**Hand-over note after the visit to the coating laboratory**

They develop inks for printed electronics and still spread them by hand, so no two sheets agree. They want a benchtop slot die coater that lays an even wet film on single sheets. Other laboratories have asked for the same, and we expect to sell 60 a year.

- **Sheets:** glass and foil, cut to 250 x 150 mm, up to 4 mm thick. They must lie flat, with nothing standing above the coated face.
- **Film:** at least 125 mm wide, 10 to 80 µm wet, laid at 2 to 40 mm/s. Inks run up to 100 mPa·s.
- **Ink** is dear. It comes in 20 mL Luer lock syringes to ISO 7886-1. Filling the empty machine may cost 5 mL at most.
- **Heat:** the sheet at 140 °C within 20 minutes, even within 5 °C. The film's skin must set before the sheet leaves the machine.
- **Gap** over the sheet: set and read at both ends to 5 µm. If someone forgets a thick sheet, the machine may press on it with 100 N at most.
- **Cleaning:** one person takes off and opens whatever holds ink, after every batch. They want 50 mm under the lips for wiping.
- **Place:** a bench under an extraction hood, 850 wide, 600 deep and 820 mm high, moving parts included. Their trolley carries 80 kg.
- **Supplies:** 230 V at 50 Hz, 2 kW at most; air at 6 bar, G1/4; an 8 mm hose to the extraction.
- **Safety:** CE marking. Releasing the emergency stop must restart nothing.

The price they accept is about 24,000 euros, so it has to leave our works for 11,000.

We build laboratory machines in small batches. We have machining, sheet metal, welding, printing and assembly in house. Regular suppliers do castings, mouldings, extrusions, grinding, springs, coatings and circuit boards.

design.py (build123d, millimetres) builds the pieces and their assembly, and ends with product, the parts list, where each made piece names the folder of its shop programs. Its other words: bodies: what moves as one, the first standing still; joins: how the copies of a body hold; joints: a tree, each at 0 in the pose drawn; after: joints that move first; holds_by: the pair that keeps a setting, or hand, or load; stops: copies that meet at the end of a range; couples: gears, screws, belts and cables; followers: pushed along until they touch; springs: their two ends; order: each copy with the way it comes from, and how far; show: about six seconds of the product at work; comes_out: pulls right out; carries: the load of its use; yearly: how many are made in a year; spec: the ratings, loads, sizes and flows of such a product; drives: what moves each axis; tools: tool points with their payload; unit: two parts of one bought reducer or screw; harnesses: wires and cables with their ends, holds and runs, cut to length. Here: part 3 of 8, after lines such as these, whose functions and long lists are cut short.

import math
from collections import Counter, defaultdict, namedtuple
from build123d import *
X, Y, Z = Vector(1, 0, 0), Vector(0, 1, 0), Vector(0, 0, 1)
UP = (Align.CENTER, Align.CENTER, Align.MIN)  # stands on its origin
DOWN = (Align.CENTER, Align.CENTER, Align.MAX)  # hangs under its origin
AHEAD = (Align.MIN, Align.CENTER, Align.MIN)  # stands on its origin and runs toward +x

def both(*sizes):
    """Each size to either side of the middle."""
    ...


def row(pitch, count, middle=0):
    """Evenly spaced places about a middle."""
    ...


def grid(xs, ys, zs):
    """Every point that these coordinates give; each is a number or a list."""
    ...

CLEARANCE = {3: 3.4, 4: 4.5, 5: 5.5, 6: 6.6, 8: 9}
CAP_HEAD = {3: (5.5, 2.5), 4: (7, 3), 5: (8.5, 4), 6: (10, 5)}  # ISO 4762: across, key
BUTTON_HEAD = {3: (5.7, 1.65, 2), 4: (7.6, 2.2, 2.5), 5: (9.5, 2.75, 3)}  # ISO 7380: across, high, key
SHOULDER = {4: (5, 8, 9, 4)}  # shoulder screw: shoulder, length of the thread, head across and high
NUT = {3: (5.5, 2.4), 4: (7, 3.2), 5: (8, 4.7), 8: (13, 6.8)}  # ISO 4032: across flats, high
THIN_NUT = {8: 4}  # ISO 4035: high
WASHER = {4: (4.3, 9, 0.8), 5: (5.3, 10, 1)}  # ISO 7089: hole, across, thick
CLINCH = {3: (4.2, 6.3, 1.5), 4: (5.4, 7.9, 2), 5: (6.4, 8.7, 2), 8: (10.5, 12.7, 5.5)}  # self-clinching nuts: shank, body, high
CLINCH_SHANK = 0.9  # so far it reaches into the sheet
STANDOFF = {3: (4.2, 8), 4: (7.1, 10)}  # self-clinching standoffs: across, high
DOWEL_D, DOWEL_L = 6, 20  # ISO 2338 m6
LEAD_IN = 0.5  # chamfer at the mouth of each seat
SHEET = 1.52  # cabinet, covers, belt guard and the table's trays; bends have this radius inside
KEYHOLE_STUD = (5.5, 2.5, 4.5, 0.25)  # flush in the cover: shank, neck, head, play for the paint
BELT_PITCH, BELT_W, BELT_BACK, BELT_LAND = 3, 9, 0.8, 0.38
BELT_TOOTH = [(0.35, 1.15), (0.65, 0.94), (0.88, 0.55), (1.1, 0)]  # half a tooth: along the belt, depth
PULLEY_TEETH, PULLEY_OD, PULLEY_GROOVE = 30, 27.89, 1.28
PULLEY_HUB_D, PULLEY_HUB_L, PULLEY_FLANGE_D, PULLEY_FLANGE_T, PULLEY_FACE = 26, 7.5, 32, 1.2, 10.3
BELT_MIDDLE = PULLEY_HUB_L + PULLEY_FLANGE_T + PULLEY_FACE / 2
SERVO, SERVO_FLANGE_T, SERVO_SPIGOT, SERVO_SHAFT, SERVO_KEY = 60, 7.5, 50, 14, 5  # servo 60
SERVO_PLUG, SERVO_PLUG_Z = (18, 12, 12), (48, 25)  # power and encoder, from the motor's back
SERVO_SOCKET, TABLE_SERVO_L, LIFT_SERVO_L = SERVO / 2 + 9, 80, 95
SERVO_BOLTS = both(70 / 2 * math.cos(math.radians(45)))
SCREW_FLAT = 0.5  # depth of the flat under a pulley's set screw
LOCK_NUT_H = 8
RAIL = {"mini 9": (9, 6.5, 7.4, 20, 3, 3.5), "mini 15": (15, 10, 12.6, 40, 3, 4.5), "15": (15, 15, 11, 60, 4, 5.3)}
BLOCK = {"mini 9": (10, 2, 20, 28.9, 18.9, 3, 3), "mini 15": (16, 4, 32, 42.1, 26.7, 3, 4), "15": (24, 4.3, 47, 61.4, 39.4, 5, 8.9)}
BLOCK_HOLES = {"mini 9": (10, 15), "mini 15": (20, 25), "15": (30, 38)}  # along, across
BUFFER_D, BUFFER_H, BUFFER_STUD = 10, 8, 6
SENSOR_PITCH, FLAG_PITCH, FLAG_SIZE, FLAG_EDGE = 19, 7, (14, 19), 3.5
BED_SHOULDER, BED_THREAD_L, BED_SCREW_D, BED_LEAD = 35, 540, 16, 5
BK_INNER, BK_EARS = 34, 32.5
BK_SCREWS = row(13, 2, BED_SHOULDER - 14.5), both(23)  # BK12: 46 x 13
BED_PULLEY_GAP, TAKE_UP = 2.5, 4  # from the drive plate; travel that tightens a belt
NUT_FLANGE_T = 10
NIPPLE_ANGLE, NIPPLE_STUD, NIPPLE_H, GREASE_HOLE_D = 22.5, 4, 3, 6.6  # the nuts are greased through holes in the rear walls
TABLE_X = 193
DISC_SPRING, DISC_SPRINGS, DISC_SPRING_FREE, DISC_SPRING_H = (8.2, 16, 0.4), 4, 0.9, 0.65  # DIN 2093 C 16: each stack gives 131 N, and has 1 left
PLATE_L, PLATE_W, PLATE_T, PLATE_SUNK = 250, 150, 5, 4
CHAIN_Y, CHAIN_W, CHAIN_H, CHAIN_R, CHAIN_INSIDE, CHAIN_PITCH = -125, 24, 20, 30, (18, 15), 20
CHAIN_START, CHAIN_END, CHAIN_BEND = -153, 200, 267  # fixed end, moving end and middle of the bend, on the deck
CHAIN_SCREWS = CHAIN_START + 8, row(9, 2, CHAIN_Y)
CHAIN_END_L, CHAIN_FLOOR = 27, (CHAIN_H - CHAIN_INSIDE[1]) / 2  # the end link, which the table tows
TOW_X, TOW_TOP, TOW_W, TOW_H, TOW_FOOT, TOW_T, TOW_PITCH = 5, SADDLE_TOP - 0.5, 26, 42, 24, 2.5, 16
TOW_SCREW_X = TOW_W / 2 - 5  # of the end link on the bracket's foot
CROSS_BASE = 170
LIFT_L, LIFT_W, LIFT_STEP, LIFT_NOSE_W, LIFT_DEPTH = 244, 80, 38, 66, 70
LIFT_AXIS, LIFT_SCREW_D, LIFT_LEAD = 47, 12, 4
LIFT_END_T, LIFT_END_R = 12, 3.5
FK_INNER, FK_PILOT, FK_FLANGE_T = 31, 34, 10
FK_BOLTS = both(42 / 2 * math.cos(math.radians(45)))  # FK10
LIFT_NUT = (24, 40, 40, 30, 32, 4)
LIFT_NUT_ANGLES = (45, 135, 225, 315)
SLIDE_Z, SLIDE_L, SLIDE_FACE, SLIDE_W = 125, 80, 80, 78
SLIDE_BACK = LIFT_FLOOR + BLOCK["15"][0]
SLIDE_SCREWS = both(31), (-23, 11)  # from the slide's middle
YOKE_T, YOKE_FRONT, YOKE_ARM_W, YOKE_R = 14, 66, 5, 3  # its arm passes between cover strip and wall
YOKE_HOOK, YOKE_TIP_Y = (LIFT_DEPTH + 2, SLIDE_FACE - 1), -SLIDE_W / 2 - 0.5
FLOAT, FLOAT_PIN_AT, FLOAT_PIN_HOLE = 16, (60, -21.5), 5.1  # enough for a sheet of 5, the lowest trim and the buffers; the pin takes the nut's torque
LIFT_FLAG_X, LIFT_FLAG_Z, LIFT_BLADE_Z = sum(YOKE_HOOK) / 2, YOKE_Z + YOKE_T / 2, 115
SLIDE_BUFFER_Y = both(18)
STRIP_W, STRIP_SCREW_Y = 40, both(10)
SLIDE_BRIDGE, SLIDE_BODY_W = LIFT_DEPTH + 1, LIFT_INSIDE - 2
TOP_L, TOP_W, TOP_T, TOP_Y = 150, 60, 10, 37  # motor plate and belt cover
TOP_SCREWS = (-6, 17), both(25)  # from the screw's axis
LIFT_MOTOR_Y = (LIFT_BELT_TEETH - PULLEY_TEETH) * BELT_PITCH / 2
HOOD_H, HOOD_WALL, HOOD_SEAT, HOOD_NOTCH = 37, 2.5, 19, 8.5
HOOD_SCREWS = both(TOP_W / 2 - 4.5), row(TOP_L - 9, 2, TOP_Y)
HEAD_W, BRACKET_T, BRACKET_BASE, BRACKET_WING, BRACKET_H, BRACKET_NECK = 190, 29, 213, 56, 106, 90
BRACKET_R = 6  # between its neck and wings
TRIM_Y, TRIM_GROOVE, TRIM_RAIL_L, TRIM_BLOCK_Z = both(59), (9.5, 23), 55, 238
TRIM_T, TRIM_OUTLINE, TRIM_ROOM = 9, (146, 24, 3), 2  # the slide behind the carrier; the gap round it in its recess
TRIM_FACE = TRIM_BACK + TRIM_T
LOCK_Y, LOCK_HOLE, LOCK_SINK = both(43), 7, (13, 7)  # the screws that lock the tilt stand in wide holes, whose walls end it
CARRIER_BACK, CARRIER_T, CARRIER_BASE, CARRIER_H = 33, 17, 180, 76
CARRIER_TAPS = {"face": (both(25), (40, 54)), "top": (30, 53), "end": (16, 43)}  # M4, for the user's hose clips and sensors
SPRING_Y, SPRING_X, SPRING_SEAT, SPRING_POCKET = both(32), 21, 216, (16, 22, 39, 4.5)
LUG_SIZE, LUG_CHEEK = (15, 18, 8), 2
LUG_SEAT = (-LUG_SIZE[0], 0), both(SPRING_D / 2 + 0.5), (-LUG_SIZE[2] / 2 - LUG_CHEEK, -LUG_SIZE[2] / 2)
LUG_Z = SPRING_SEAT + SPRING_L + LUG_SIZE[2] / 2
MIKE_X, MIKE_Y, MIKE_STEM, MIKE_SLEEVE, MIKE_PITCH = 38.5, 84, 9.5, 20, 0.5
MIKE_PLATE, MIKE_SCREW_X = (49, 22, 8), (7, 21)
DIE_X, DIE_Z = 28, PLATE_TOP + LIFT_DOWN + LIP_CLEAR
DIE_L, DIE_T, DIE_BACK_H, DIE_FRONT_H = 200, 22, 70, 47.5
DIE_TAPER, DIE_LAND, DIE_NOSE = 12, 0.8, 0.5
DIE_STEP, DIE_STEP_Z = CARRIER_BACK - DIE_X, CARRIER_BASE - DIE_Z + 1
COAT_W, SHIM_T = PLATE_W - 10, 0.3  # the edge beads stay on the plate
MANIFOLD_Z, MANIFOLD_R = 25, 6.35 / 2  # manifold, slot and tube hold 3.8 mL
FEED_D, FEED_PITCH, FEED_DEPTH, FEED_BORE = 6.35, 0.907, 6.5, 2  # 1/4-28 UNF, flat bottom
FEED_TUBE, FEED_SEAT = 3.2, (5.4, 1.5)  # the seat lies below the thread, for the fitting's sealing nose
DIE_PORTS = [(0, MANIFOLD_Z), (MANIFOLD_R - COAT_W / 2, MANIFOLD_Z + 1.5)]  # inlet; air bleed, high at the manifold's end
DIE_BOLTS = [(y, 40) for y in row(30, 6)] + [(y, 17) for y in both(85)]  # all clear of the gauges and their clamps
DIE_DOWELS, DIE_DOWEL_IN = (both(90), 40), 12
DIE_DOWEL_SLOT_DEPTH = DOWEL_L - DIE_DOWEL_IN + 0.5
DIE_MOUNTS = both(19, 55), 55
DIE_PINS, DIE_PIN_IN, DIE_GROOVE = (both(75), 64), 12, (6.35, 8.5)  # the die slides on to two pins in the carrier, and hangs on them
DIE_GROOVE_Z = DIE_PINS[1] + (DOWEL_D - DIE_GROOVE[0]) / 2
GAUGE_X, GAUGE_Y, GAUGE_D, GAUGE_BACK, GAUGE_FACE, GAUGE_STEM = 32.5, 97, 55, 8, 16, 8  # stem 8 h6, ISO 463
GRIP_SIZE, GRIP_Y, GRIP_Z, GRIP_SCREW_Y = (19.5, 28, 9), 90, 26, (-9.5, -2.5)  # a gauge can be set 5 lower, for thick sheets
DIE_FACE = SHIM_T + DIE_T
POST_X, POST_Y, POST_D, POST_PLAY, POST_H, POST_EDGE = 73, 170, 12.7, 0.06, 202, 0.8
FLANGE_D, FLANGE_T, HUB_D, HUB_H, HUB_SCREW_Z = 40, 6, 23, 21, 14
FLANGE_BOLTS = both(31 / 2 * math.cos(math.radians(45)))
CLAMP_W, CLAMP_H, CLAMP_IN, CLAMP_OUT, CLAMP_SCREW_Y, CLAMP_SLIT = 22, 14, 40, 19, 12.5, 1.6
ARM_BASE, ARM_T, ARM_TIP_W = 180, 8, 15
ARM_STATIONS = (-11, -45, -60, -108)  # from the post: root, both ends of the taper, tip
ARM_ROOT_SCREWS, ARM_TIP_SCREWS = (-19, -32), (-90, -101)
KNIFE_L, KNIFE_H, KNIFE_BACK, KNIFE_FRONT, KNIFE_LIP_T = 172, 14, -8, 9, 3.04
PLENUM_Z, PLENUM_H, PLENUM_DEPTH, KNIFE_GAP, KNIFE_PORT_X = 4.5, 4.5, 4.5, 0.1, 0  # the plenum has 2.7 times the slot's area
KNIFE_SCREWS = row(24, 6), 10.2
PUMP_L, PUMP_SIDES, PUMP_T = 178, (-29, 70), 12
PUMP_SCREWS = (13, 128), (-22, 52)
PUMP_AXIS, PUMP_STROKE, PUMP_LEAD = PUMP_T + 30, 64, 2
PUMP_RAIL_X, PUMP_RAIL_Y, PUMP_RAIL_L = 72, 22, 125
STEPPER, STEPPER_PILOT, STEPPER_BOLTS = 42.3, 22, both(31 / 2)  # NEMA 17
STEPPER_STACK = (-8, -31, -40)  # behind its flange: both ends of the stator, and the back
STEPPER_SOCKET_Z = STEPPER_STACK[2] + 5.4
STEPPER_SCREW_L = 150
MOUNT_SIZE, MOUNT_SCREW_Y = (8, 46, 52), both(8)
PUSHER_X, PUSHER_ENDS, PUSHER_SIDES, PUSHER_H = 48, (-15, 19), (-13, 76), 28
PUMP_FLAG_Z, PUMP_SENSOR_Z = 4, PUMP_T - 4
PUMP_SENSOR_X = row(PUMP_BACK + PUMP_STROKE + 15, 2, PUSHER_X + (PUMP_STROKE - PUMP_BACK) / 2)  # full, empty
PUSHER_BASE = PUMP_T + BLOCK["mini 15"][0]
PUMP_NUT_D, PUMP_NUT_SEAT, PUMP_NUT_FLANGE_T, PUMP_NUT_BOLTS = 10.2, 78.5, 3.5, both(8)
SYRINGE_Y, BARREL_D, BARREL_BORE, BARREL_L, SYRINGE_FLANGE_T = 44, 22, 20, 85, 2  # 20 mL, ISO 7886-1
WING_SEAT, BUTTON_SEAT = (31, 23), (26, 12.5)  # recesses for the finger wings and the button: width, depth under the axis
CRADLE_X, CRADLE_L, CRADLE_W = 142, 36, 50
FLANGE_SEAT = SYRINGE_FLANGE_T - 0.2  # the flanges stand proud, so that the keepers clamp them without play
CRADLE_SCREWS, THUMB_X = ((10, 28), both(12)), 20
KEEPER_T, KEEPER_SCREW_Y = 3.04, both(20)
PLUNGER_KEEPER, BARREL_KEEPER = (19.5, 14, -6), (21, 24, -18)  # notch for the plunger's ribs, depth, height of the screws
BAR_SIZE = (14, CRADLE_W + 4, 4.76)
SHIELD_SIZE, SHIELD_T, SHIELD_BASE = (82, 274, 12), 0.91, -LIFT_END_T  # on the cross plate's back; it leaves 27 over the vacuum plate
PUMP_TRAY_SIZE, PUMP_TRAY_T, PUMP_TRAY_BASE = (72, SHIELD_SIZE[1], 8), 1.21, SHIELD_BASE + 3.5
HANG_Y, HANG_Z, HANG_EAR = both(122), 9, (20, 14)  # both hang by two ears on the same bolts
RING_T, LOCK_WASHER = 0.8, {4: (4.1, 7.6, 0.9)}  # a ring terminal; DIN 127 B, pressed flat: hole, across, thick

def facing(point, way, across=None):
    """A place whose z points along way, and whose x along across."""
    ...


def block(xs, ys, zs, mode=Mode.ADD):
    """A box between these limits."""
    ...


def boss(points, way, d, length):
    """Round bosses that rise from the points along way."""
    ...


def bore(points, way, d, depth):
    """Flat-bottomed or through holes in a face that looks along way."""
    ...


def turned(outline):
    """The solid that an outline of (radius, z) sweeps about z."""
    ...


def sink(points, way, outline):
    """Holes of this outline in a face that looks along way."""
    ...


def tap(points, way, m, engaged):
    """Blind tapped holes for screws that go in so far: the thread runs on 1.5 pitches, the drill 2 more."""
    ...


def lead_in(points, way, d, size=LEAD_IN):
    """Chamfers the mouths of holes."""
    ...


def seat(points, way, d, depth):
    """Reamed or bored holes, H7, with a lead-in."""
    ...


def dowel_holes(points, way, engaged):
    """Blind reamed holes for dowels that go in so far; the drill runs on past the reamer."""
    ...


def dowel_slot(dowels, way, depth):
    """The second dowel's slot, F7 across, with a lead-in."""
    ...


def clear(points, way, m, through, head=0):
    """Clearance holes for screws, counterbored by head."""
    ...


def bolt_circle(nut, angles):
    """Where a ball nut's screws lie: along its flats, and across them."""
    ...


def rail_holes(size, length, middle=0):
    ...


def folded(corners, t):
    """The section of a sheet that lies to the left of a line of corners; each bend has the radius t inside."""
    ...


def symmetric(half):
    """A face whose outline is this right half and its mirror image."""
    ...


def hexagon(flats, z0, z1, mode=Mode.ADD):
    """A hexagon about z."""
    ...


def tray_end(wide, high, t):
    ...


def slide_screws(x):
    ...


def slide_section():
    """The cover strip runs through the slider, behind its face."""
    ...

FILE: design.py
def make_lift_slide():
    with BuildPart() as slide:
        extrude(slide_section(), amount=SLIDE_L / 2, both=True)
        with Locations((LIFT_AXIS, 0, -SLIDE_L / 2)):
            bore([(0, 0)], -Z, LIFT_SCREW_D + 3, SLIDE_L)
            bore([(0, 0)], -Z, LIFT_NUT[0] + 1, LIFT_NUT[1] - NUT_FLANGE_T - YOKE_T + 1)
        tap([(*FLOAT_PIN_AT, -SLIDE_L / 2)], -Z, 4, SHOULDER[4][1])
        clear(slide_screws(SLIDE_FACE), X, 5, SLIDE_FACE - SLIDE_BACK, head=SLIDE_FACE - SLIDE_BACK - 22)
        bore(grid(SLIDE_FACE, *SLIDE_SCREWS), X, 5, SLIDE_FACE - SLIDE_BRIDGE)  # M5
        tap(grid(LIFT_AXIS, SLIDE_BUFFER_Y, SLIDE_L / 2), Z, 4, BUFFER_STUD)
    return slide.part


def yoke_outline():
    side, (near, far) = SLIDE_BODY_W / 2, YOKE_HOOK
    root, elbow = (YOKE_FRONT, YOKE_ARM_W - side), (near, -side)
    with BuildSketch(mode=Mode.PRIVATE) as outline:
        Polygon((SLIDE_BACK, side), (SLIDE_BACK, -side), elbow, (near, YOKE_TIP_Y), (far, YOKE_TIP_Y), (far, root[1]), root, (YOKE_FRONT, side), align=None)
        fillet([outline.vertices().sort_by_distance(corner)[0] for corner in (root, elbow)], YOKE_R)
    return outline.sketch


def make_nut_yoke():
    """The ball nut is screwed under it, and the slide rests on it; its arm carries the flag."""
    with BuildPart() as yoke:
        extrude(yoke_outline(), amount=YOKE_T)
        with Locations((LIFT_AXIS, 0)):
            seat([(0, 0)], -Z, LIFT_NUT[0], YOKE_T)
            bore([(x, y) for y, x in bolt_circle(LIFT_NUT, LIFT_NUT_ANGLES)], -Z, 4, YOKE_T)  # M4
        bore([FLOAT_PIN_AT], -Z, FLOAT_PIN_HOLE, YOKE_T)
        tap(grid(LIFT_FLAG_X, YOKE_TIP_Y, row(FLAG_PITCH, 2, YOKE_T / 2)), -Y, 3, 6.5)
    return yoke.part


def make_lift_flag():
    """Its origin lies between its screws; the stem rises along y beside the slide, and the blade points to -x."""
    (wide, reach), rise = FLAG_SIZE, LIFT_BLADE_Z - LIFT_FLAG_Z
    with BuildPart() as flag:
        with BuildSketch() as outline:
            with Locations((0, rise / 2)):
                Rectangle(2 * FLAG_EDGE, rise + wide)
            with Locations((FLAG_EDGE, rise)):
                Rectangle(reach, wide, align=(Align.MAX, Align.CENTER))
            fillet(outline.vertices(), 1)
            with GridLocations(0, FLAG_PITCH, 1, 2):
                Circle(CLEARANCE[3] / 2, mode=Mode.SUBTRACT)
        extrude(amount=SHEET)
    return flag.part


def make_lift_strip():
    with BuildPart() as strip:
        Box(SHEET, STRIP_W, LIFT_L + 2 * LIFT_END_T, align=(Align.MIN, Align.CENTER, Align.CENTER))
        clear(grid(0, STRIP_SCREW_Y, both((LIFT_L + LIFT_END_T) / 2)), -X, 3, SHEET)
    return strip.part


def make_motor_plate():
    """Its origin lies on the ball screw's axis; it slides on four slots to tighten the belt."""
    with BuildPart() as plate:
        with BuildSketch():
            with Locations((0, TOP_Y)):
                RectangleRounded(TOP_W, TOP_L, 2)
            Circle(FK_PILOT / 2 + TAKE_UP / 2 + 0.5, mode=Mode.SUBTRACT)
            with Locations(*grid(*TOP_SCREWS, 0)):
                SlotCenterToCenter(TAKE_UP, CLEARANCE[4], rotation=90, mode=Mode.SUBTRACT)
        extrude(amount=TOP_T)
        with Locations((0, LIFT_MOTOR_Y)):
            seat([(0, 0)], -Z, SERVO_SPIGOT, TOP_T)
            bore(grid(SERVO_BOLTS, SERVO_BOLTS, 0), -Z, 5, TOP_T)  # M5
        bore(grid(*HOOD_SCREWS, 0), -Z, 3, TOP_T)  # M3
    return plate.part


def make_belt_cover():
    corners = grid(both(TOP_W / 2), row(TOP_L, 2, TOP_Y), 0)
    with BuildPart() as cover:
        with BuildSketch():
            with Locations((0, TOP_Y)):
                RectangleRounded(TOP_W, TOP_L, 3)
        extrude(amount=HOOD_H)
        chamfer(cover.edges().group_by(Axis.Z)[-1], 1.5)
        with BuildSketch(Plane.XY.offset(HOOD_SEAT)):  # the screws sit in notched corners
            with Locations(*corners):
                RectangleRounded(2 * HOOD_NOTCH, 2 * HOOD_NOTCH, 4)
        extrude(amount=HOOD_H, mode=Mode.SUBTRACT)
        with BuildSketch():
            with Locations((0, TOP_Y)):
                Rectangle(TOP_W - 2 * HOOD_WALL, TOP_L - 2 * HOOD_WALL)
            with Locations(*corners):
                RectangleRounded(2 * (HOOD_NOTCH + HOOD_WALL), 2 * (HOOD_NOTCH + HOOD_WALL), 4 + HOOD_WALL, mode=Mode.SUBTRACT)
        extrude(amount=HOOD_H - HOOD_WALL, mode=Mode.SUBTRACT)
        clear(grid(*HOOD_SCREWS, 0), -Z, 3, HOOD_SEAT)
    return cover.part


# ---------------------------------------------------------------- head and die


def make_head_bracket():
    """An inverted T on the lift slide; its face hides the trim rails and springs."""
    outline = symmetric([(HEAD_W / 2, 0), (HEAD_W / 2, BRACKET_WING), (BRACKET_NECK / 2, BRACKET_WING), (BRACKET_NECK / 2, BRACKET_H)])
    deep, wide, high, corner = SPRING_POCKET
    floor = BRACKET_T - TRIM_GROOVE[0]
    with BuildPart() as bracket:
        with BuildSketch(Plane.YZ) as section:
            add(outline)
            fillet(section.vertices().group_by(Axis.Y)[1].sort_by(Axis.X)[1:3], BRACKET_R)
        extrude(amount=BRACKET_T)
        for y in TRIM_Y:
            block((floor, BRACKET_T), row(TRIM_GROOVE[1], 2, y), (0, BRACKET_H), Mode.SUBTRACT)
        with BuildSketch(Plane.YZ.offset(BRACKET_T)):
            with Locations(*grid(SPRING_Y, SPRING_SEAT - BRACKET_BASE + high / 2, 0)):
                RectangleRounded(wide, high, corner)
        extrude(amount=-deep, mode=Mode.SUBTRACT)
        tap(grid(floor, TRIM_Y, rail_holes("mini 9", TRIM_RAIL_L, BRACKET_WING / 2)), X, 3, 5)
        with Locations((0, 0, CROSS_BASE + SLIDE_Z - BRACKET_BASE)):
            clear(grid(BRACKET_T, *SLIDE_SCREWS), X, 5, BRACKET_T, head=7.5)
        tap(grid(MIKE_SCREW_X, both(MIKE_Y), BRACKET_WING), Z, 4, 8.5)
    return bracket.part


def trim_screws(x):
    along, across = BLOCK_HOLES["mini 9"]
    return [p for y in TRIM_Y for p in grid(x, row(across, 2, y), row(along, 2, TRIM_BLOCK_Z))]


def make_trim_slide():
    """Joins the two rail blocks; the springs lift it, and its pin lifts the carrier."""
    with BuildPart() as slide:
        with BuildSketch(Plane.YZ):
            RectangleRounded(*TRIM_OUTLINE)
        extrude(amount=TRIM_T)
        seat([(TRIM_T, 0, 0)], X, DOWEL_D, TRIM_T)  # P7
        bore(grid(TRIM_T, LOCK_Y, 0), X, 5, TRIM_T)  # M5
        with Locations((0, 0, -TRIM_BLOCK_Z)):
            clear(trim_screws(TRIM_T), X, 3, TRIM_T, head=3.5)
            clear(grid(TRIM_T, SPRING_Y, LUG_Z), X, 4, TRIM_T, head=4.5)
    return slide.part


def trim_recess():
    """The floor of the recess in the carrier's back, on which it swivels."""
    length, high, corner = TRIM_OUTLINE
    with BuildSketch(Plane.YZ.offset(TRIM_FACE - CARRIER_BACK), mode=Mode.PRIVATE) as floor:
        with Locations((0, TRIM_BLOCK_Z - CARRIER_BASE)):
            RectangleRounded(length + 2 * TRIM_ROOM, high + 2 * TRIM_ROOM, corner + TRIM_ROOM)
    return floor.sketch


def make_die_carrier():
    """Hangs on the trim slide's pin, which presses its hard anodised top edge against both micrometers."""
    recess = trim_recess()
    with BuildPart() as carrier:
        Box(CARRIER_T, HEAD_W, CARRIER_H, align=AHEAD)
        extrude(recess, amount=-CARRIER_T, mode=Mode.SUBTRACT)
        tap(grid(CARRIER_T, *CARRIER_TAPS["face"]), X, 4, 6)
        tap(grid(CARRIER_T / 2 + 1, CARRIER_TAPS["top"], CARRIER_H), Z, 4, 6)
        tap(grid(CARRIER_T / 2, -HEAD_W / 2, CARRIER_TAPS["end"]), -Y, 4, 6)
        with Locations((0, 0, -CARRIER_BASE)):
            clear(trim_screws(CARRIER_T), X, 3, CARRIER_T)  # a key reaches the rail blocks' screws through them
            seat([(TRIM_FACE - CARRIER_BACK, 0, TRIM_BLOCK_Z)], -X, DOWEL_D, CARRIER_T)  # F7
            bore(grid(CARRIER_T, LOCK_Y, TRIM_BLOCK_Z), X, LOCK_HOLE, CARRIER_T)
            bore(grid(CARRIER_T, LOCK_Y, TRIM_BLOCK_Z), X, *LOCK_SINK)
            clear(grid(CARRIER_T, DIE_MOUNTS[0], DIE_Z + DIE_MOUNTS[1]), X, 5, CARRIER_T, head=6)
            dowel_holes(grid(0, DIE_PINS[0], DIE_Z + DIE_PINS[1]), -X, DIE_PIN_IN)  # P7
    return carrier.part


def make_spring_lug():
    """The spring's upper end sits between its cheeks."""
    length, width, high = LUG_SIZE
    with BuildPart() as lug:
        block((-length, 0), both(width / 2), (-high / 2 - LUG_CHEEK, high / 2))
        block(*LUG_SEAT, Mode.SUBTRACT)
        tap([(0, 0, 0)], X, 4, 8)
    return lug.part


def make_micrometer_bracket():
    length, _, high = MIKE_PLATE
    with BuildPart() as bracket:
        Box(*MIKE_PLATE, align=AHEAD)
        chamfer(bracket.edges().filter_by(Axis.Z).group_by(Axis.X)[-1], 4)
        seat([(MIKE_X, 0, high)], Z, MIKE_STEM, high)
        bore([(length, 0, high / 2)], X, 4, length - MIKE_X)  # M4
        clear(grid(MIKE_SCREW_X, 0, high), Z, 4, high, head=4.5)
    return bracket.part


def die_lip(side):
    """The lower outline of a die half, from the slot's face out to its flank."""
    return [(0, 0), (side * DIE_LAND, 0), (side * DIE_LAND, DIE_NOSE), (side * DIE_T, DIE_TAPER)]


def make_die_back():
    """Carries the inlet, the manifold and its bleed. Its groove runs on to the carrier's pins from the front, until its end meets the first."""
    with BuildPart() as half:
        with BuildSketch(Plane.XZ):
            Polygon(*die_lip(-1)[::-1], (0, DIE_STEP_Z), (DIE_STEP, DIE_STEP_Z), (DIE_STEP, DIE_BACK_H), (-DIE_T, DIE_BACK_H), align=None)
        extrude(amount=DIE_L / 2, both=True)
        with BuildSketch(Plane.XY.offset(MANIFOLD_Z)):
            SlotOverall(COAT_W, 2 * MANIFOLD_R, rotation=90)
            split(bisect_by=Plane.YZ)
        revolve(axis=Axis((0, 0, MANIFOLD_Z), Y), mode=Mode.SUBTRACT)
        for d, depth in ((FEED_D, FEED_DEPTH), (FEED_SEAT[0], FEED_DEPTH + FEED_SEAT[1]), (FEED_BORE, DIE_T)):
            bore([(-DIE_T, *at) for at in DIE_PORTS], -X, d, depth)
        tap([(0, y, z) for y, z in DIE_BOLTS], X, 4, 7.5)
        dowel_holes(grid(0, *DIE_DOWELS), X, DIE_DOWEL_IN)  # P7
        tap(grid(DIE_STEP, *DIE_MOUNTS), X, 5, 9)
        with BuildSketch(Plane.YZ.offset(DIE_STEP)):
            SlotCenterPoint((DIE_L / 2, DIE_GROOVE_Z), (DIE_PINS[0][0], DIE_GROOVE_Z), DIE_GROOVE[0])
        extrude(amount=-DIE_GROOVE[1], mode=Mode.SUBTRACT)
    return half.part


def grip_screws(x):
    return grid(x, both(*(GRIP_Y + y for y in GRIP_SCREW_Y)), GRIP_Z)


def make_die_front():
    dowels = grid(0, *DIE_DOWELS)
    with BuildPart() as half:
        with BuildSketch(Plane.XZ):
            Polygon(*die_lip(1), (DIE_T, DIE_FRONT_H), (0, DIE_FRONT_H), align=None)
        extrude(amount=DIE_L / 2, both=True)
        clear([(DIE_T, y, z) for y, z in DIE_BOLTS], X, 4, DIE_T, head=4.5)
        dowel_holes(dowels[:1], -X, DOWEL_L - DIE_DOWEL_IN)  # F7: slides on the dowel
        dowel_slot(dowels, -X, DIE_DOWEL_SLOT_DEPTH)  # it lies along the lip, so both dowels still set the lips level
        tap(grip_screws(DIE_T), X, 3, 5.5)
    return half.part


def make_die_shim():
    """Its thickness is the slot's, and its opening the coated width."""
    with BuildPart() as shim:
        with BuildSketch(Plane.YZ):
            Rectangle(DIE_L, DIE_FRONT_H, align=(Align.CENTER, Align.MIN))
            RectangleRounded(COAT_W, 2 * (MANIFOLD_Z + MANIFOLD_R), MANIFOLD_R, mode=Mode.SUBTRACT)
            with Locations(*DIE_BOLTS):
                Circle(CLEARANCE[4] / 2, mode=Mode.SUBTRACT)
            with Locations(*grid(*DIE_DOWELS, 0)):
                Circle(DOWEL_D / 2 + 0.1, mode=Mode.SUBTRACT)
        extrude(amount=SHIM_T)
    return shim.part


def make_gauge_clamp():
    """Holds a dial gauge by its stem on the die's face; turned over, it serves the other end."""
    length, _, high = GRIP_SIZE
    stem_x, stem_y = GAUGE_X - DIE_FACE, GAUGE_Y - GRIP_Y
    with BuildPart() as clamp:
        Box(*GRIP_SIZE, align=(Align.MIN, Align.CENTER, Align.CENTER))
        seat([(stem_x, stem_y, high / 2)], Z, GAUGE_STEM, high)
        lead_in([(stem_x, stem_y, -high / 2)], -Z, GAUGE_STEM)
        bore([(length, stem_y, 0)], X, 4, length - stem_x)  # M4
        clear(grid(length, GRIP_SCREW_Y, 0), X, 3, length)
    return clamp.part


# ---------------------------------------------------------------- air knife


def make_post():
    with BuildPart() as post:
        Cylinder((POST_D - POST_PLAY) / 2, POST_H, align=UP)
        chamfer(post.edges().filter_by(GeomType.CIRCLE), POST_EDGE)
    return post.part


def make_post_flange():
    with BuildPart() as flange:
        Cylinder(FLANGE_D / 2, FLANGE_T, align=UP)
        Cylinder(HUB_D / 2, HUB_H, align=UP)
        chamfer(flange.edges().sort_by(Axis.Z)[-1], LEAD_IN)
        seat([(0, 0, HUB_H)], Z, POST_D, HUB_H)
        clear(grid(FLANGE_BOLTS, FLANGE_BOLTS, FLANGE_T), Z, 3, FLANGE_T, head=3.2)
        bore([(HUB_D / 2, 0, HUB_SCREW_Z)], X, 4, HUB_D / 2)  # M4
    return flange.part


def make_post_clamp():
    """A slit block that sets the knife's height; the post runs through its origin."""
    with BuildPart() as clamp:
        block(both(CLAMP_W / 2), (-CLAMP_IN, CLAMP_OUT), (-CLAMP_H, 0))
        chamfer(clamp.edges().filter_by(Axis.Z), 1)
        seat([(0, 0, -CLAMP_H)], -Z, POST_D, CLAMP_H)
        block(both(CLAMP_SLIT / 2), (0, CLAMP_OUT), (-CLAMP_H, 0), Mode.SUBTRACT)
        bore([(CLAMP_W / 2, CLAMP_SCREW_Y, -CLAMP_H / 2)], X, 4, CLAMP_W)  # M4 beyond the slit
        clear([(CLAMP_W / 2, CLAMP_SCREW_Y, -CLAMP_H / 2)], X, 4, CLAMP_W / 2, head=4.5)
        tap(grid(0, ARM_ROOT_SCREWS, 0), Z, 4, 6.5)
    return clamp.part


def make_knife_arm():
    root, wide, narrow, tip = ARM_STATIONS
    outline = symmetric([(ARM_TIP_W / 2, tip), (ARM_TIP_W / 2, narrow), (CLAMP_W / 2, wide), (CLAMP_W / 2, root)])
    with BuildPart() as arm:
        extrude(outline, amount=ARM_T)
        clear(grid(0, ARM_ROOT_SCREWS + ARM_TIP_SCREWS, ARM_T), Z, 4, ARM_T, head=4.5)
    return arm.part

def make_knife_body():
    """Air passes from the port to a plenum, and down a shallow recess under the lip plate."""
    with BuildPart() as body:
        block((KNIFE_BACK, KNIFE_FRONT), both(KNIFE_L / 2), (0, KNIFE_H))
        with BuildSketch(Plane.YZ.offset(KNIFE_BACK)):
            with Locations((0, PLENUM_Z)):
                SlotCenterToCenter(PLATE_W, PLENUM_H)
        extrude(amount=PLENUM_DEPTH, mode=Mode.SUBTRACT)
        block((KNIFE_BACK, KNIFE_BACK + KNIFE_GAP), both(PLATE_W / 2), (0, PLENUM_Z), Mode.SUBTRACT)
        tap([(KNIFE_PORT_X, 0, KNIFE_H)], Z, 5, 8)  # M5 port
        bore([(KNIFE_BACK, 0, PLENUM_Z + 0.5)], -X, 3.3, KNIFE_PORT_X - KNIFE_BACK)
        tap(grid(KNIFE_BACK, *KNIFE_SCREWS), -X, 3, 5)
        tap(grid(0, both(*(POST_Y + y for y in ARM_TIP_SCREWS)), KNIFE_H), Z, 4, 6.5)
    return body.part


def make_knife_lip():
    with BuildPart() as lip:
        block((-KNIFE_LIP_T, 0), both(KNIFE_L / 2), (0, KNIFE_H))
        clear(grid(0, *KNIFE_SCREWS), X, 3, KNIFE_LIP_T)
    return lip.part


# ---------------------------------------------------------------- syringe pump


def pump_base_screws(z):
    """The screws that hold motor bracket and cradle from behind."""
    along, across = CRADLE_SCREWS
    return grid(MOUNT_SIZE[0] / 2, MOUNT_SCREW_Y, z) + grid([CRADLE_X + x for x in along], [SYRINGE_Y + y for y in across], z)


def make_pump_base():
    with BuildPart() as base:
        block((-3, PUMP_L), PUMP_SIDES, (0, PUMP_T))
        clear(grid(*PUMP_SCREWS, PUMP_T), Z, 4, PUMP_T, head=4.5)
        clear(pump_base_screws(0), -Z, 4, PUMP_T, head=4.5)
        bore(grid(rail_holes("mini 15", PUMP_RAIL_L, PUMP_RAIL_X), PUMP_RAIL_Y, 0), -Z, 3, PUMP_T)  # M3
        for x in PUMP_SENSOR_X:
            tap(grid(row(SENSOR_PITCH, 2, x), PUMP_SIDES[1], PUMP_SENSOR_Z), Y, 3, 5)
    return base.part


def make_pump_motor_bracket():
    thick = MOUNT_SIZE[0]
    with BuildPart() as bracket:
        Box(*MOUNT_SIZE, align=AHEAD)
        chamfer(bracket.edges().filter_by(Axis.X).group_by(Axis.Z)[-1], 2)
        with Locations((thick, 0, PUMP_AXIS - PUMP_T)):
            bore([(0, 0, 0)], X, STEPPER_PILOT + 0.1, thick)
            clear(grid(0, STEPPER_BOLTS, STEPPER_BOLTS), X, 3, thick)
        tap(grid(thick / 2, MOUNT_SCREW_Y, 0), -Z, 4, 8.5)
    return bracket.part


def flange_seat(x, y, z, size):
    """The outline, at x, of a recess for a flange of the syringe; it opens toward +z."""
    width, deep = size
    with BuildSketch(Plane.YZ.offset(x), mode=Mode.PRIVATE) as recess:
        with Locations((y, z - deep)):
            RectangleRounded(width, deep + width, 8, align=(Align.CENTER, Align.MIN))
    return recess.sketch


def pusher_screws(z):
    along, across = BLOCK_HOLES["mini 15"]
    return grid(both(along / 2), row(across, 2, PUMP_RAIL_Y), z)


def make_pump_pusher():
    (back, front), axis = PUSHER_ENDS, PUMP_AXIS - PUSHER_BASE
    with BuildPart() as pusher:
        block(PUSHER_ENDS, PUSHER_SIDES, (0, PUSHER_H))
        bore([(back, 0, axis)], -X, PUMP_NUT_D + 0.2, front - back)
        tap(grid(back, 0, [axis + z for z in PUMP_NUT_BOLTS]), -X, 3, 4.5)
        clear(pusher_screws(PUSHER_H), Z, 3, PUSHER_H, head=PUSHER_H - 16.5)
        extrude(flange_seat(front, SYRINGE_Y, axis, BUTTON_SEAT), amount=-FLANGE_SEAT, mode=Mode.SUBTRACT)
        clear(grid(front, [SYRINGE_Y + y for y in KEEPER_SCREW_Y], axis + PLUNGER_KEEPER[2]), X, 4, front - back)
        tap(grid(both(FLAG_PITCH / 2), PUSHER_SIDES[1], PUMP_FLAG_Z), Y, 3, 6.5)
    return pusher.part


def make_syringe_cradle():
    """A vee block; its top is level with the syringe's axis."""
    high, vee = PUMP_AXIS - PUMP_T, BARREL_D / 2 / math.sin(math.radians(45))
    with BuildPart() as cradle:
        Box(CRADLE_L, CRADLE_W, high, align=AHEAD)
        with BuildSketch(Plane.YZ) as groove:
            Polygon((-vee, high), (0, high - vee), (vee, high), align=None)
            fillet(groove.vertices().sort_by(Axis.Y)[0], 8)
        extrude(amount=CRADLE_L, mode=Mode.SUBTRACT)
        extrude(flange_seat(0, 0, high, WING_SEAT), amount=FLANGE_SEAT, mode=Mode.SUBTRACT)
        clear(grid(0, KEEPER_SCREW_Y, high + BARREL_KEEPER[2]), -X, 4, CRADLE_L)
        tap(grid(THUMB_X, KEEPER_SCREW_Y, high), Z, 4, 10.5)
        tap(grid(*CRADLE_SCREWS, 0), -Z, 4, 8.5)
    return cradle.part


def keeper_blank(notch, deep):
    """A fork that passes the plunger's ribs; its origin lies on the syringe's axis."""
    with BuildPart() as blank:
        with BuildSketch(Plane.YZ) as outline:
            Rectangle(CRADLE_W, deep, align=(Align.CENTER, Align.MAX))
            Circle(notch / 2, mode=Mode.SUBTRACT)
            fillet(outline.vertices(), 1.5)
        extrude(amount=KEEPER_T)
    return blank.part


def keeper(notch, deep, screw_z):
    """Two thumb screws draw it against a flange of the syringe."""
    blank = keeper_blank(notch, deep)
    with BuildPart() as fork:
        add(blank)
        bore(grid(0, KEEPER_SCREW_Y, screw_z), -X, 4, KEEPER_T)  # M4
    return fork.part


def make_syringe_keeper():
    return keeper(*PLUNGER_KEEPER)


def make_barrel_keeper():
    return keeper(*BARREL_KEEPER)


def make_syringe_clamp():
    with BuildPart() as bar:
        Box(*BAR_SIZE, align=UP)
        fillet(bar.edges().filter_by(Axis.Z), 3)
        clear(grid(0, KEEPER_SCREW_Y, 0), -Z, 4, BAR_SIZE[2])
    return bar.part


def hung_channel(wide, length, high, t, base):
    """A shallow channel along y, whose wall on x = 0 rises to two ears. base: the height of its underside on the cross plate."""
    section, (ear_w, ear_h) = folded([(0, high), (0, 0), (wide, 0), (wide, high)], t), HANG_EAR
    top = HANG_Z - base + ear_h / 2
    with BuildPart() as channel:
        extrude(Plane.XZ * section, amount=length / 2, both=True)
        for y in HANG_Y:
            block((0, t), row(ear_w, 2, y), (high, top))
        fillet(channel.edges().filter_by(Axis.X).group_by(Axis.Z)[-1], 3)
        clear(grid(0, HANG_Y, HANG_Z - base), -X, 4, t)
    return channel.part


def make_heat_shield():
    return hung_channel(*SHIELD_SIZE, SHIELD_T, SHIELD_BASE)


def make_pump_tray():
    wide, length, high = PUMP_TRAY_SIZE
    return hung_channel(wide, length - 2 * PUMP_TRAY_T, high, PUMP_TRAY_T, PUMP_TRAY_BASE)


def make_pump_tray_end():
    wide, _, high = PUMP_TRAY_SIZE
    return tray_end(wide, high, PUMP_TRAY_T)


# ---------------------------------------------------------------- bought: fasteners


def shank(m, length):
    return [(0, -length), (0.38 * m, -length), (m / 2, 0.12 * m - length)]


def make_cap_screw(m, length):
    head, key = CAP_HEAD[m]
    with BuildPart() as screw:
        add(turned([*shank(m, length), (m / 2, 0), (head / 2, 0), (head / 2, 0.9 * m), (0.45 * head, m), (0, m)]))
        hexagon(key, 0.45 * m, m, Mode.SUBTRACT)
    return screw.part


def make_button_screw(m, length):
    head, high, key = BUTTON_HEAD[m]
    with BuildPart() as screw:
        with BuildSketch(Plane.XZ):
            with BuildLine():
                Polyline((0.62 * key, high), (0, high), *shank(m, length), (m / 2, 0), (head / 2, 0), (head / 2, 0.15 * high))
                RadiusArc((0.62 * key, high), (head / 2, 0.15 * high), 0.6 * head)
            make_face()
        revolve(axis=Axis.Z)
        hexagon(key, 0.35 * high, high, Mode.SUBTRACT)
    return screw.part


def make_countersunk_screw(m, length):
    with BuildPart() as screw:
        add(turned([*shank(m, length), (m / 2, -0.62 * m), (1.12 * m, 0), (0, 0)]))
        hexagon(BUTTON_HEAD[m][2], -0.44 * m, 0, Mode.SUBTRACT)
    return screw.part


def make_hexagon_bolt(m, length):
    flats, high = NUT[m][0], 0.7 * m
    with BuildPart() as bolt:
        add(turned([*shank(m, length), (m / 2, 0), (0.6 * flats, 0), (0.6 * flats, high - 0.1 * m), (flats / 2, high), (0, high)]))
        hexagon(flats, -length, high, Mode.INTERSECT)
    return bolt.part


def make_shoulder_screw(m, length):
    """The shoulder, so long, seats on z = 0."""
    d, thread, head, high = SHOULDER[m]
    with BuildPart() as screw:
        add(turned([*shank(m, thread), (m / 2, 0), (d / 2, 0), (d / 2, length), (head / 2, length), (head / 2, length + 0.9 * high),
                    (0.45 * head, length + high), (0, length + high)]))
        hexagon(d / 2, length + high / 2, length + high, Mode.SUBTRACT)
    return screw.part


def make_set_screw(m, length):
    with BuildPart() as screw:
        add(turned([*shank(m, length), (m / 2, 0), (0, 0)]))
        hexagon(m / 2, -0.4 * length, 0, Mode.SUBTRACT)
    return screw.part


def make_thumb_screw(m, length):
    return turned([*shank(m, length), (m / 2, 0), (m, 0), (m, 6), (2 * m, 6), (2 * m, 9.5), (0, 9.5)])


def make_nut(m, high=None):
    flats, high = NUT[m][0], high or NUT[m][1]
    edge = 0.1 * m
    with BuildPart() as nut:
        add(turned([(m / 2, 0), (flats / 2, 0), (0.6 * flats, edge), (0.6 * flats, high - edge), (flats / 2, high), (m / 2, high)]))
        hexagon(flats, 0, high, Mode.INTERSECT)
    return nut.part


def make_thin_nut(m):
    return make_nut(m, THIN_NUT[m])


def make_square_nut(m):
    with BuildPart() as nut:
        Box(NUT[m][0], NUT[m][0], 1.8, align=UP)
        Hole(m / 2)
    return nut.part


def make_clinch_nut(m):
    neck, body, high = CLINCH[m]
    return turned([(m / 2, -CLINCH_SHANK), (neck / 2, -CLINCH_SHANK), (neck / 2, 0), (body / 2, 0), (body / 2, high), (m / 2, high)])


def ring(inside, outside, z0, z1):
    return turned([(inside / 2, z0), (outside / 2, z0), (outside / 2, z1), (inside / 2, z1)])


def make_washer(m):
    hole, across, thick = WASHER[m]
    return ring(hole, across, 0, thick)


def make_lock_washer(m):
    hole, across, thick = LOCK_WASHER[m]
    with BuildPart() as washer:
        Cylinder(across / 2, thick, align=UP)
        Cylinder(hole / 2, thick, align=UP, mode=Mode.SUBTRACT)
        Box(across, 0.5, thick, align=AHEAD, mode=Mode.SUBTRACT)
    return washer.part


def make_disc_spring():
    """At its free height, about z = 0; the outer edge looks to -z."""
    (hole, across, thick), half = DISC_SPRING, DISC_SPRING_FREE / 2
    return turned([(across / 2, -half), (across / 2, thick - half), (hole / 2, half), (hole / 2, half - thick)])


def make_keyhole_stud():
    """Its flush end lies on z = 0."""
    body, neck, head, play = KEYHOLE_STUD
    under = 2 * SHEET + play
    return turned([(0, 0), (body / 2, 0), (body / 2, SHEET), (neck / 2, SHEET), (neck / 2, under), (head / 2, under), (head / 2, under + 1), (0, under + 1)])


def make_standoff(m, length):
    return ring(m, STANDOFF[m][0], 0, length)


def make_stud(m, length):
    return turned([(0, 0), (m / 2, 0), (m / 2, length - 0.12 * m), (0.38 * m, length), (0, length)])


def make_pillar(m, length):
    with BuildPart() as pillar:
        hexagon(NUT[m][0], 0, length)
        Cylinder(m / 2, 2 * m, align=DOWN)
        bore([(0, 0, length)], Z, m, 2 * m)
    return pillar.part


def make_dowel(d, length):
    with BuildPart() as dowel:
        Cylinder(d / 2, length, align=UP)
        chamfer(dowel.edges().filter_by(GeomType.CIRCLE), 0.1 * d)
    return dowel.part


def make_circlip(groove, t):
    with BuildPart() as clip:
        with BuildSketch():
            with Locations((0, 0.3)):
                Circle(groove / 2 + 1.3)
            Rectangle(7, groove / 2 + 2.5, align=(Align.CENTER, Align.MAX))
            Circle(groove / 2, mode=Mode.SUBTRACT)
            Rectangle(2, groove, align=(Align.CENTER, Align.MAX), mode=Mode.SUBTRACT)
            with Locations(*grid(both(2.25), -groove / 2 - 1.2, 0)):
                Circle(0.6, mode=Mode.SUBTRACT)
        extrude(amount=t)
    return clip.part


def make_rubber_stud(d, high, m, stud):
    """A foot or buffer: the rubber stands on z = 0, its stud points down."""
    return turned([*shank(m, stud), (m / 2, 0), (d / 2, 0), (0.47 * d, 0.9 * high), (0.42 * d, high), (0, high)])


# ---------------------------------------------------------------- bought: guides and drives


def rail_section(size, play=0):
    width, high, waist = RAIL[size][:3]
    w, n = width / 2 + play, waist / 2 + play
    return Plane.YZ * symmetric([(w, 0), (w, 0.45 * high), (n, 0.58 * high), (n, 0.68 * high), (w, 0.8 * high), (w, high + play)])


def make_rail(size, length):
    _, high, _, _, m, head = RAIL[size]
    with BuildPart() as rail:
        extrude(rail_section(size), amount=length / 2, both=True)
        with Locations(*grid(rail_holes(size, length), 0, high)):
            CounterBoreHole((m + 0.5) / 2, (CAP_HEAD[m][0] + 0.5) / 2, head)
    return rail.part


def make_rail_block(size):
    high, gap, width, length, steel, m, deep = BLOCK[size]
    along, across = BLOCK_HOLES[size]
    body = min(width, 32)
    with BuildPart() as runner:
        block(both(steel / 2), both(body / 2), (gap, high))
        block(both(steel / 2), both(width / 2), (high - deep, high))
        block(both(length / 2), both(body / 2 - 0.4), (gap, high - 0.5))  # end caps with their seals
        extrude(rail_section(size, 0.15), amount=length, both=True, mode=Mode.SUBTRACT)
        bore(grid(both(along / 2), both(across / 2), high), Z, m, deep)
    return runner.part


def make_ball_screw(d, length, journal, drive, tail):
    """The shoulder lies on z = 0. journal and drive: diameter, length; tail: diameter, bearing width, circlip groove."""
    (j, jl), (b, bl), (k, kb, groove) = journal, drive, tail
    clip = length + kb
    with BuildPart() as screw:
        add(turned([(0, -jl - bl), (b / 2, -jl - bl), (b / 2, -jl), (j / 2, -jl), (j / 2, 0), (d / 2, 0), (d / 2, length),
                    (k / 2, length), (k / 2, clip), (k / 2 - 0.2, clip), (k / 2 - 0.2, clip + groove), (k / 2, clip + groove),
                    (k / 2, clip + 3), (0, clip + 3)]))
        ends = screw.edges().filter_by(GeomType.CIRCLE).sort_by(Axis.Z)
        chamfer([ends[0], ends[-1]], 0.5)
        block((b / 2 - SCREW_FLAT, b), both(b), (-jl - bl, -jl), Mode.SUBTRACT)
    return screw.part


def grease_port(nut):
    """The spot face of the M6 port in a ball nut's flange, between two of its screws."""
    return Rot(0, 0, -NIPPLE_ANGLE) * facing((nut[2] / 2 - 0.5, 0, -NUT_FLANGE_T / 2), X, Y)


def make_ball_nut(nut, screw_d):
    body, length, flange, flats, _, m = nut
    with BuildPart() as ball_nut:
        Cylinder(flange / 2, NUT_FLANGE_T, align=DOWN)
        Box(flange, flats, NUT_FLANGE_T, align=DOWN, mode=Mode.INTERSECT)
        Cylinder(body / 2, length - NUT_FLANGE_T, align=UP)
        chamfer(ball_nut.edges().sort_by(Axis.Z)[-1], 0.8)
        Hole(screw_d / 2 + 0.05)
        clear(bolt_circle(nut, (0, 45, 135, 180, 225, 315)), Z, m, NUT_FLANGE_T)
        with Locations(grease_port(nut)):
            Cylinder(3, NIPPLE_STUD + 2, align=DOWN, mode=Mode.SUBTRACT)
            Cylinder(4.5, 1, align=UP, mode=Mode.SUBTRACT)
    return ball_nut.part


def make_grease_nipple():
    """DIN 3405: a flush nipple with a funnel for a needle nozzle."""
    with BuildPart() as nipple:
        Cylinder(3, NIPPLE_STUD, align=DOWN)
        hexagon(7, 0, NIPPLE_H)
        sink([(0, 0, NIPPLE_H)], Z, [(0, 0), (2.5, 0), (1, -1.2), (0, -1.2)])
    return nipple.part


def make_support_inner(journal, length):
    return ring(journal, 1.4 * journal + 3, -length, 0)


def make_table_support():
    """BK12; its foot looks to -y."""
    with BuildPart() as housing:
        block(both(30), (-25, BK_EARS - 25), (-27, -2))
        block(both(17.5), (-25, 18), (-27, -2))
        block(both(16.5), both(16.5), (-32, -27))
        clear([(y, -25, x - BED_SHOULDER) for x, y, _ in grid(*BK_SCREWS, 0)], -Y, 6, BK_EARS)
        Hole(9.95)
    return housing.part


def make_lift_support():
    """FK10, with its flange toward the thread."""
    with BuildPart() as housing:
        with Locations((0, 0, -2)):
            Cylinder(26, FK_FLANGE_T, align=DOWN)
            Box(42, 42, FK_FLANGE_T, align=DOWN, mode=Mode.INTERSECT)
            Cylinder(FK_PILOT / 2, 27, align=DOWN)
            clear(grid(FK_BOLTS, FK_BOLTS, 0), Z, 4, FK_FLANGE_T)
        Hole(8.55)
    return housing.part


def make_lock_nut(d):
    with BuildPart() as nut:
        add(ring(d, d + 10, 0, LOCK_NUT_H))
        with PolarLocations(d / 2 + 5, 4):
            Box(4, 3, LOCK_NUT_H, align=UP, mode=Mode.SUBTRACT)
    return nut.part


def make_servo_case(length):
    """The flange's face lies on z = 0; the plugs face +y."""
    with BuildPart() as case:
        Box(SERVO, SERVO, length - 17, align=DOWN)
        chamfer(case.edges().filter_by(Axis.Z), 3.5)
        Box(SERVO - 4, SERVO - 4, length, align=DOWN)  # encoder cover
        Cylinder(SERVO_SPIGOT / 2, 3, align=UP)
        with BuildSketch(Plane.XY.offset(-SERVO_FLANGE_T)):  # room for the screws
            with GridLocations(SERVO, SERVO, 2, 2):
                RectangleRounded(21, 21, 5)
        extrude(amount=-length, mode=Mode.SUBTRACT)
        with Locations(*grid(both(SERVO / 2), row(9, 3), -SERVO_FLANGE_T)):
            Box(2, 4, length, align=DOWN, mode=Mode.SUBTRACT)  # flutes between the ribs
        clear(grid(SERVO_BOLTS, SERVO_BOLTS, 0), Z, 5, SERVO_FLANGE_T)
        for z in SERVO_PLUG_Z:
            block(both(SERVO_PLUG[0] / 2), (0, SERVO_SOCKET), row(SERVO_PLUG[2], 2, z - length))
            bore([(0, SERVO_SOCKET, z - length)], Y, 8, 6)
        bore([(0, 0, 3)], Z, SERVO_SHAFT + 0.2, 65)
    return case.part


def make_servo_plug():
    """It seats on y = 0; the cable leaves toward -x."""
    with BuildPart() as plug:
        Box(*SERVO_PLUG, align=(Align.CENTER, Align.MIN, Align.CENTER))
        chamfer(plug.edges().group_by(Axis.Y)[-1], 1.5)
        boss([(0, 0, 0)], -Y, 8, 5.5)
    return plug.part


def make_servo_shaft():
    with BuildPart() as shaft:
        boss([(0, 0, 30)], -Z, SERVO_SHAFT, 90)
        chamfer(shaft.edges().sort_by(Axis.Z)[-1], 0.5)
        block(both(SERVO_KEY / 2), (0, SERVO_SHAFT / 2 + 2), (8.4, 26.4))  # key
        bore([(0, 0, 30)], Z, 5, 10)
    return shaft.part


def make_pulley(shaft):
    with BuildPart() as pulley:
        with BuildSketch(Plane.XY.offset(PULLEY_HUB_L + PULLEY_FLANGE_T)):
            Circle(PULLEY_OD / 2)
            with PolarLocations(PULLEY_OD / 2, PULLEY_TEETH):
                SlotOverall(2 * PULLEY_GROOVE, 2.2, mode=Mode.SUBTRACT)
        extrude(amount=PULLEY_FACE)
        with Locations(*grid(0, 0, row(PULLEY_FACE + PULLEY_FLANGE_T, 2, BELT_MIDDLE))):
            Cylinder(PULLEY_FLANGE_D / 2, PULLEY_FLANGE_T)
        Cylinder(PULLEY_HUB_D / 2, PULLEY_HUB_L, align=UP)
        Hole(shaft / 2)
        bore([(PULLEY_HUB_D / 2, 0, PULLEY_HUB_L / 2)], X, 4, PULLEY_HUB_D / 2)
        if shaft == SERVO_SHAFT:
            block((0, shaft / 2 + 2.3), both(SERVO_KEY / 2), (0, 2 * BELT_MIDDLE), Mode.SUBTRACT)
    return pulley.part


def make_belt(teeth):
    """Drawn round two like pulleys, the first on the origin and the second along +x."""
    radius, span = PULLEY_TEETH * BELT_PITCH / (2 * math.pi), (teeth - PULLEY_TEETH) * BELT_PITCH / 2

    def point(along, depth):
        half, along = divmod(along, teeth * BELT_PITCH / 2)
        r, turn = radius - BELT_LAND - depth, max(along - span, 0) / radius
        x, y = min(along, span) + r * math.sin(turn), r * math.cos(turn)
        return (span - x, -y) if half else (x, y)

    tooth = [(-u, depth) for u, depth in BELT_TOOTH[::-1]] + BELT_TOOTH
    inside = [point((k + 0.5) * BELT_PITCH + u, depth) for k in range(teeth) for u, depth in tooth]
    with BuildPart() as belt:
        with BuildSketch():
            with Locations((span / 2, 0)):
                SlotCenterToCenter(span, 2 * (radius + BELT_BACK))
            Polygon(*inside[::-1], align=None, mode=Mode.SUBTRACT)
        extrude(amount=BELT_W / 2, both=True)
    return belt.part


def chain_band(high, wide):
    """A band along the chain's middle line; its origin lies under the middle of the bend."""
    middle, low_end, high_end = CHAIN_H / 2 + CHAIN_R, CHAIN_START - CHAIN_BEND, CHAIN_END + CHAIN_END_L - CHAIN_BEND
    with BuildPart() as band:
        with BuildSketch(Plane.XZ):
            with Locations((0, middle)):
                Circle(CHAIN_R + high / 2)
                Circle(CHAIN_R - high / 2, mode=Mode.SUBTRACT)
            split(bisect_by=Plane.YZ)
            for end, z in ((low_end, middle - CHAIN_R), (high_end, middle + CHAIN_R)):
                with Locations((end / 2, z)):
                    Rectangle(-end, high)
        extrude(amount=wide / 2, both=True)
    return band.part


def make_cable_chain():
    """A closed chain, with a seam between each two lids and a pin at each joint."""
    middle, low_end = CHAIN_H / 2 + CHAIN_R, CHAIN_START - CHAIN_BEND
    bend = round(math.pi * CHAIN_R / CHAIN_PITCH)
    joints = [Pos(-x, 0, middle - CHAIN_R) for x in range(0, CHAIN_BEND - CHAIN_START, CHAIN_PITCH)]
    joints += [Pos(0, 0, middle) * Rot(0, 180 * k / bend, 0) * Pos(0, 0, CHAIN_R) for k in range(1, bend)]
    joints += [Pos(-x, 0, middle + CHAIN_R) for x in range(0, CHAIN_BEND - CHAIN_END - CHAIN_END_L, CHAIN_PITCH)]
    with BuildPart() as chain:
        add(chain_band(CHAIN_H, CHAIN_W))
        add(chain_band(CHAIN_INSIDE[1], CHAIN_INSIDE[0]), mode=Mode.SUBTRACT)
        with Locations(*joints):
            with Locations(*grid(0, 0, both(CHAIN_H / 2))):
                Box(0.5, CHAIN_W, 1, mode=Mode.SUBTRACT)
            for side in (-1, 1):
                bore([Y * side * CHAIN_W / 2], Y * side, 5, 0.4)
        block((low_end, low_end + CHAIN_PITCH - 2), both(CHAIN_INSIDE[0] / 2), (CHAIN_H / 2, CHAIN_H), Mode.SUBTRACT)
        with Locations((-CHAIN_BEND, -CHAIN_Y)):
            clear(grid(*CHAIN_SCREWS, 0), -Z, 3, CHAIN_H / 2)
    return chain.part


def make_chain_end():
    """The chain's moving end link; its mouth lies on x = 0, and it has no lid over its screws."""
    screw_x = TABLE_X + TOW_X + TOW_SCREW_X - CHAIN_END
    with BuildPart() as link:
        Box(CHAIN_END_L - 0.1, CHAIN_W, CHAIN_H, align=AHEAD)
        block((0, CHAIN_END_L), both(CHAIN_INSIDE[0] / 2), (CHAIN_FLOOR, CHAIN_H - CHAIN_FLOOR), Mode.SUBTRACT)
        block((0, 2 * screw_x), both(CHAIN_INSIDE[0] / 2), (CHAIN_FLOOR, CHAIN_H), Mode.SUBTRACT)
        clear(grid(screw_x, [y - CHAIN_Y for y in CHAIN_SCREWS[1]], 0), -Z, 3, CHAIN_FLOOR)
    return link.part


def make_fork_sensor():
    """It is screwed down on z = 0; the flag runs along x through the fork, which opens to +y."""
    with BuildPart() as sensor:
        with BuildSketch():
            RectangleRounded(26, 8, 2)
        extrude(amount=3)
        block(both(6), (-7, 6), (0, 13.4))
        block(both(3.5), (6, 16), (0, 13.4))
        block(both(3.5), (7, 16), (4.2, 9.2), Mode.SUBTRACT)
        clear(grid(both(SENSOR_PITCH / 2), 0, 0), -Z, 3, 3)
    return sensor.part


def stepper_slice(z0, z1):
    with BuildPart() as piece:
        block(both(STEPPER / 2), both(STEPPER / 2), (z0, z1))
        chamfer(piece.edges().filter_by(Axis.Z), 4.5)
    return piece.part


def make_stepper_caps():
    """The flange's face lies on z = 0; the leads plug in at -y."""
    front, rear, end = STEPPER_STACK
    with BuildPart() as caps:
        add([stepper_slice(front, 0), stepper_slice(end, rear)])
        Cylinder(STEPPER_PILOT / 2, 2, align=UP)
        bore([(0, 0, 2)], Z, 8.2, 9)
        bore(grid(STEPPER_BOLTS, STEPPER_BOLTS, 0), Z, 3, 4.5)
        bore(grid(STEPPER_BOLTS, STEPPER_BOLTS, end), -Z, 5.65, 1.2)
        with Locations((0, -STEPPER / 2, STEPPER_SOCKET_Z)):
            Box(16, 12, 5, mode=Mode.SUBTRACT)  # socket
            boss(grid(row(2, 6), 0.75, 0), Y, 0.6, 5.5)
    return caps.part


def make_stepper_stator():
    return stepper_slice(*STEPPER_STACK[:2])


def make_stepper_screw():
    return turned([(0, -6.8), (4, -6.8), (4, STEPPER_SCREW_L - 0.8), (3.2, STEPPER_SCREW_L), (0, STEPPER_SCREW_L)])


def make_stepper_nut():
    """In the motor's frame, at mid travel."""
    face = PUMP_NUT_SEAT + PUMP_NUT_FLANGE_T
    with BuildPart() as nut:
        boss([(0, 0, face)], -Z, 22, PUMP_NUT_FLANGE_T)
        boss([(0, 0, face + 1.5)], -Z, PUMP_NUT_D, 15)
        bore([(0, 0, face + 1.5)], Z, 8.1, 15)
        bore(grid(PUMP_NUT_BOLTS, 0, face) + grid(0, PUMP_NUT_BOLTS, face), Z, 3.5, PUMP_NUT_FLANGE_T)
    return nut.part
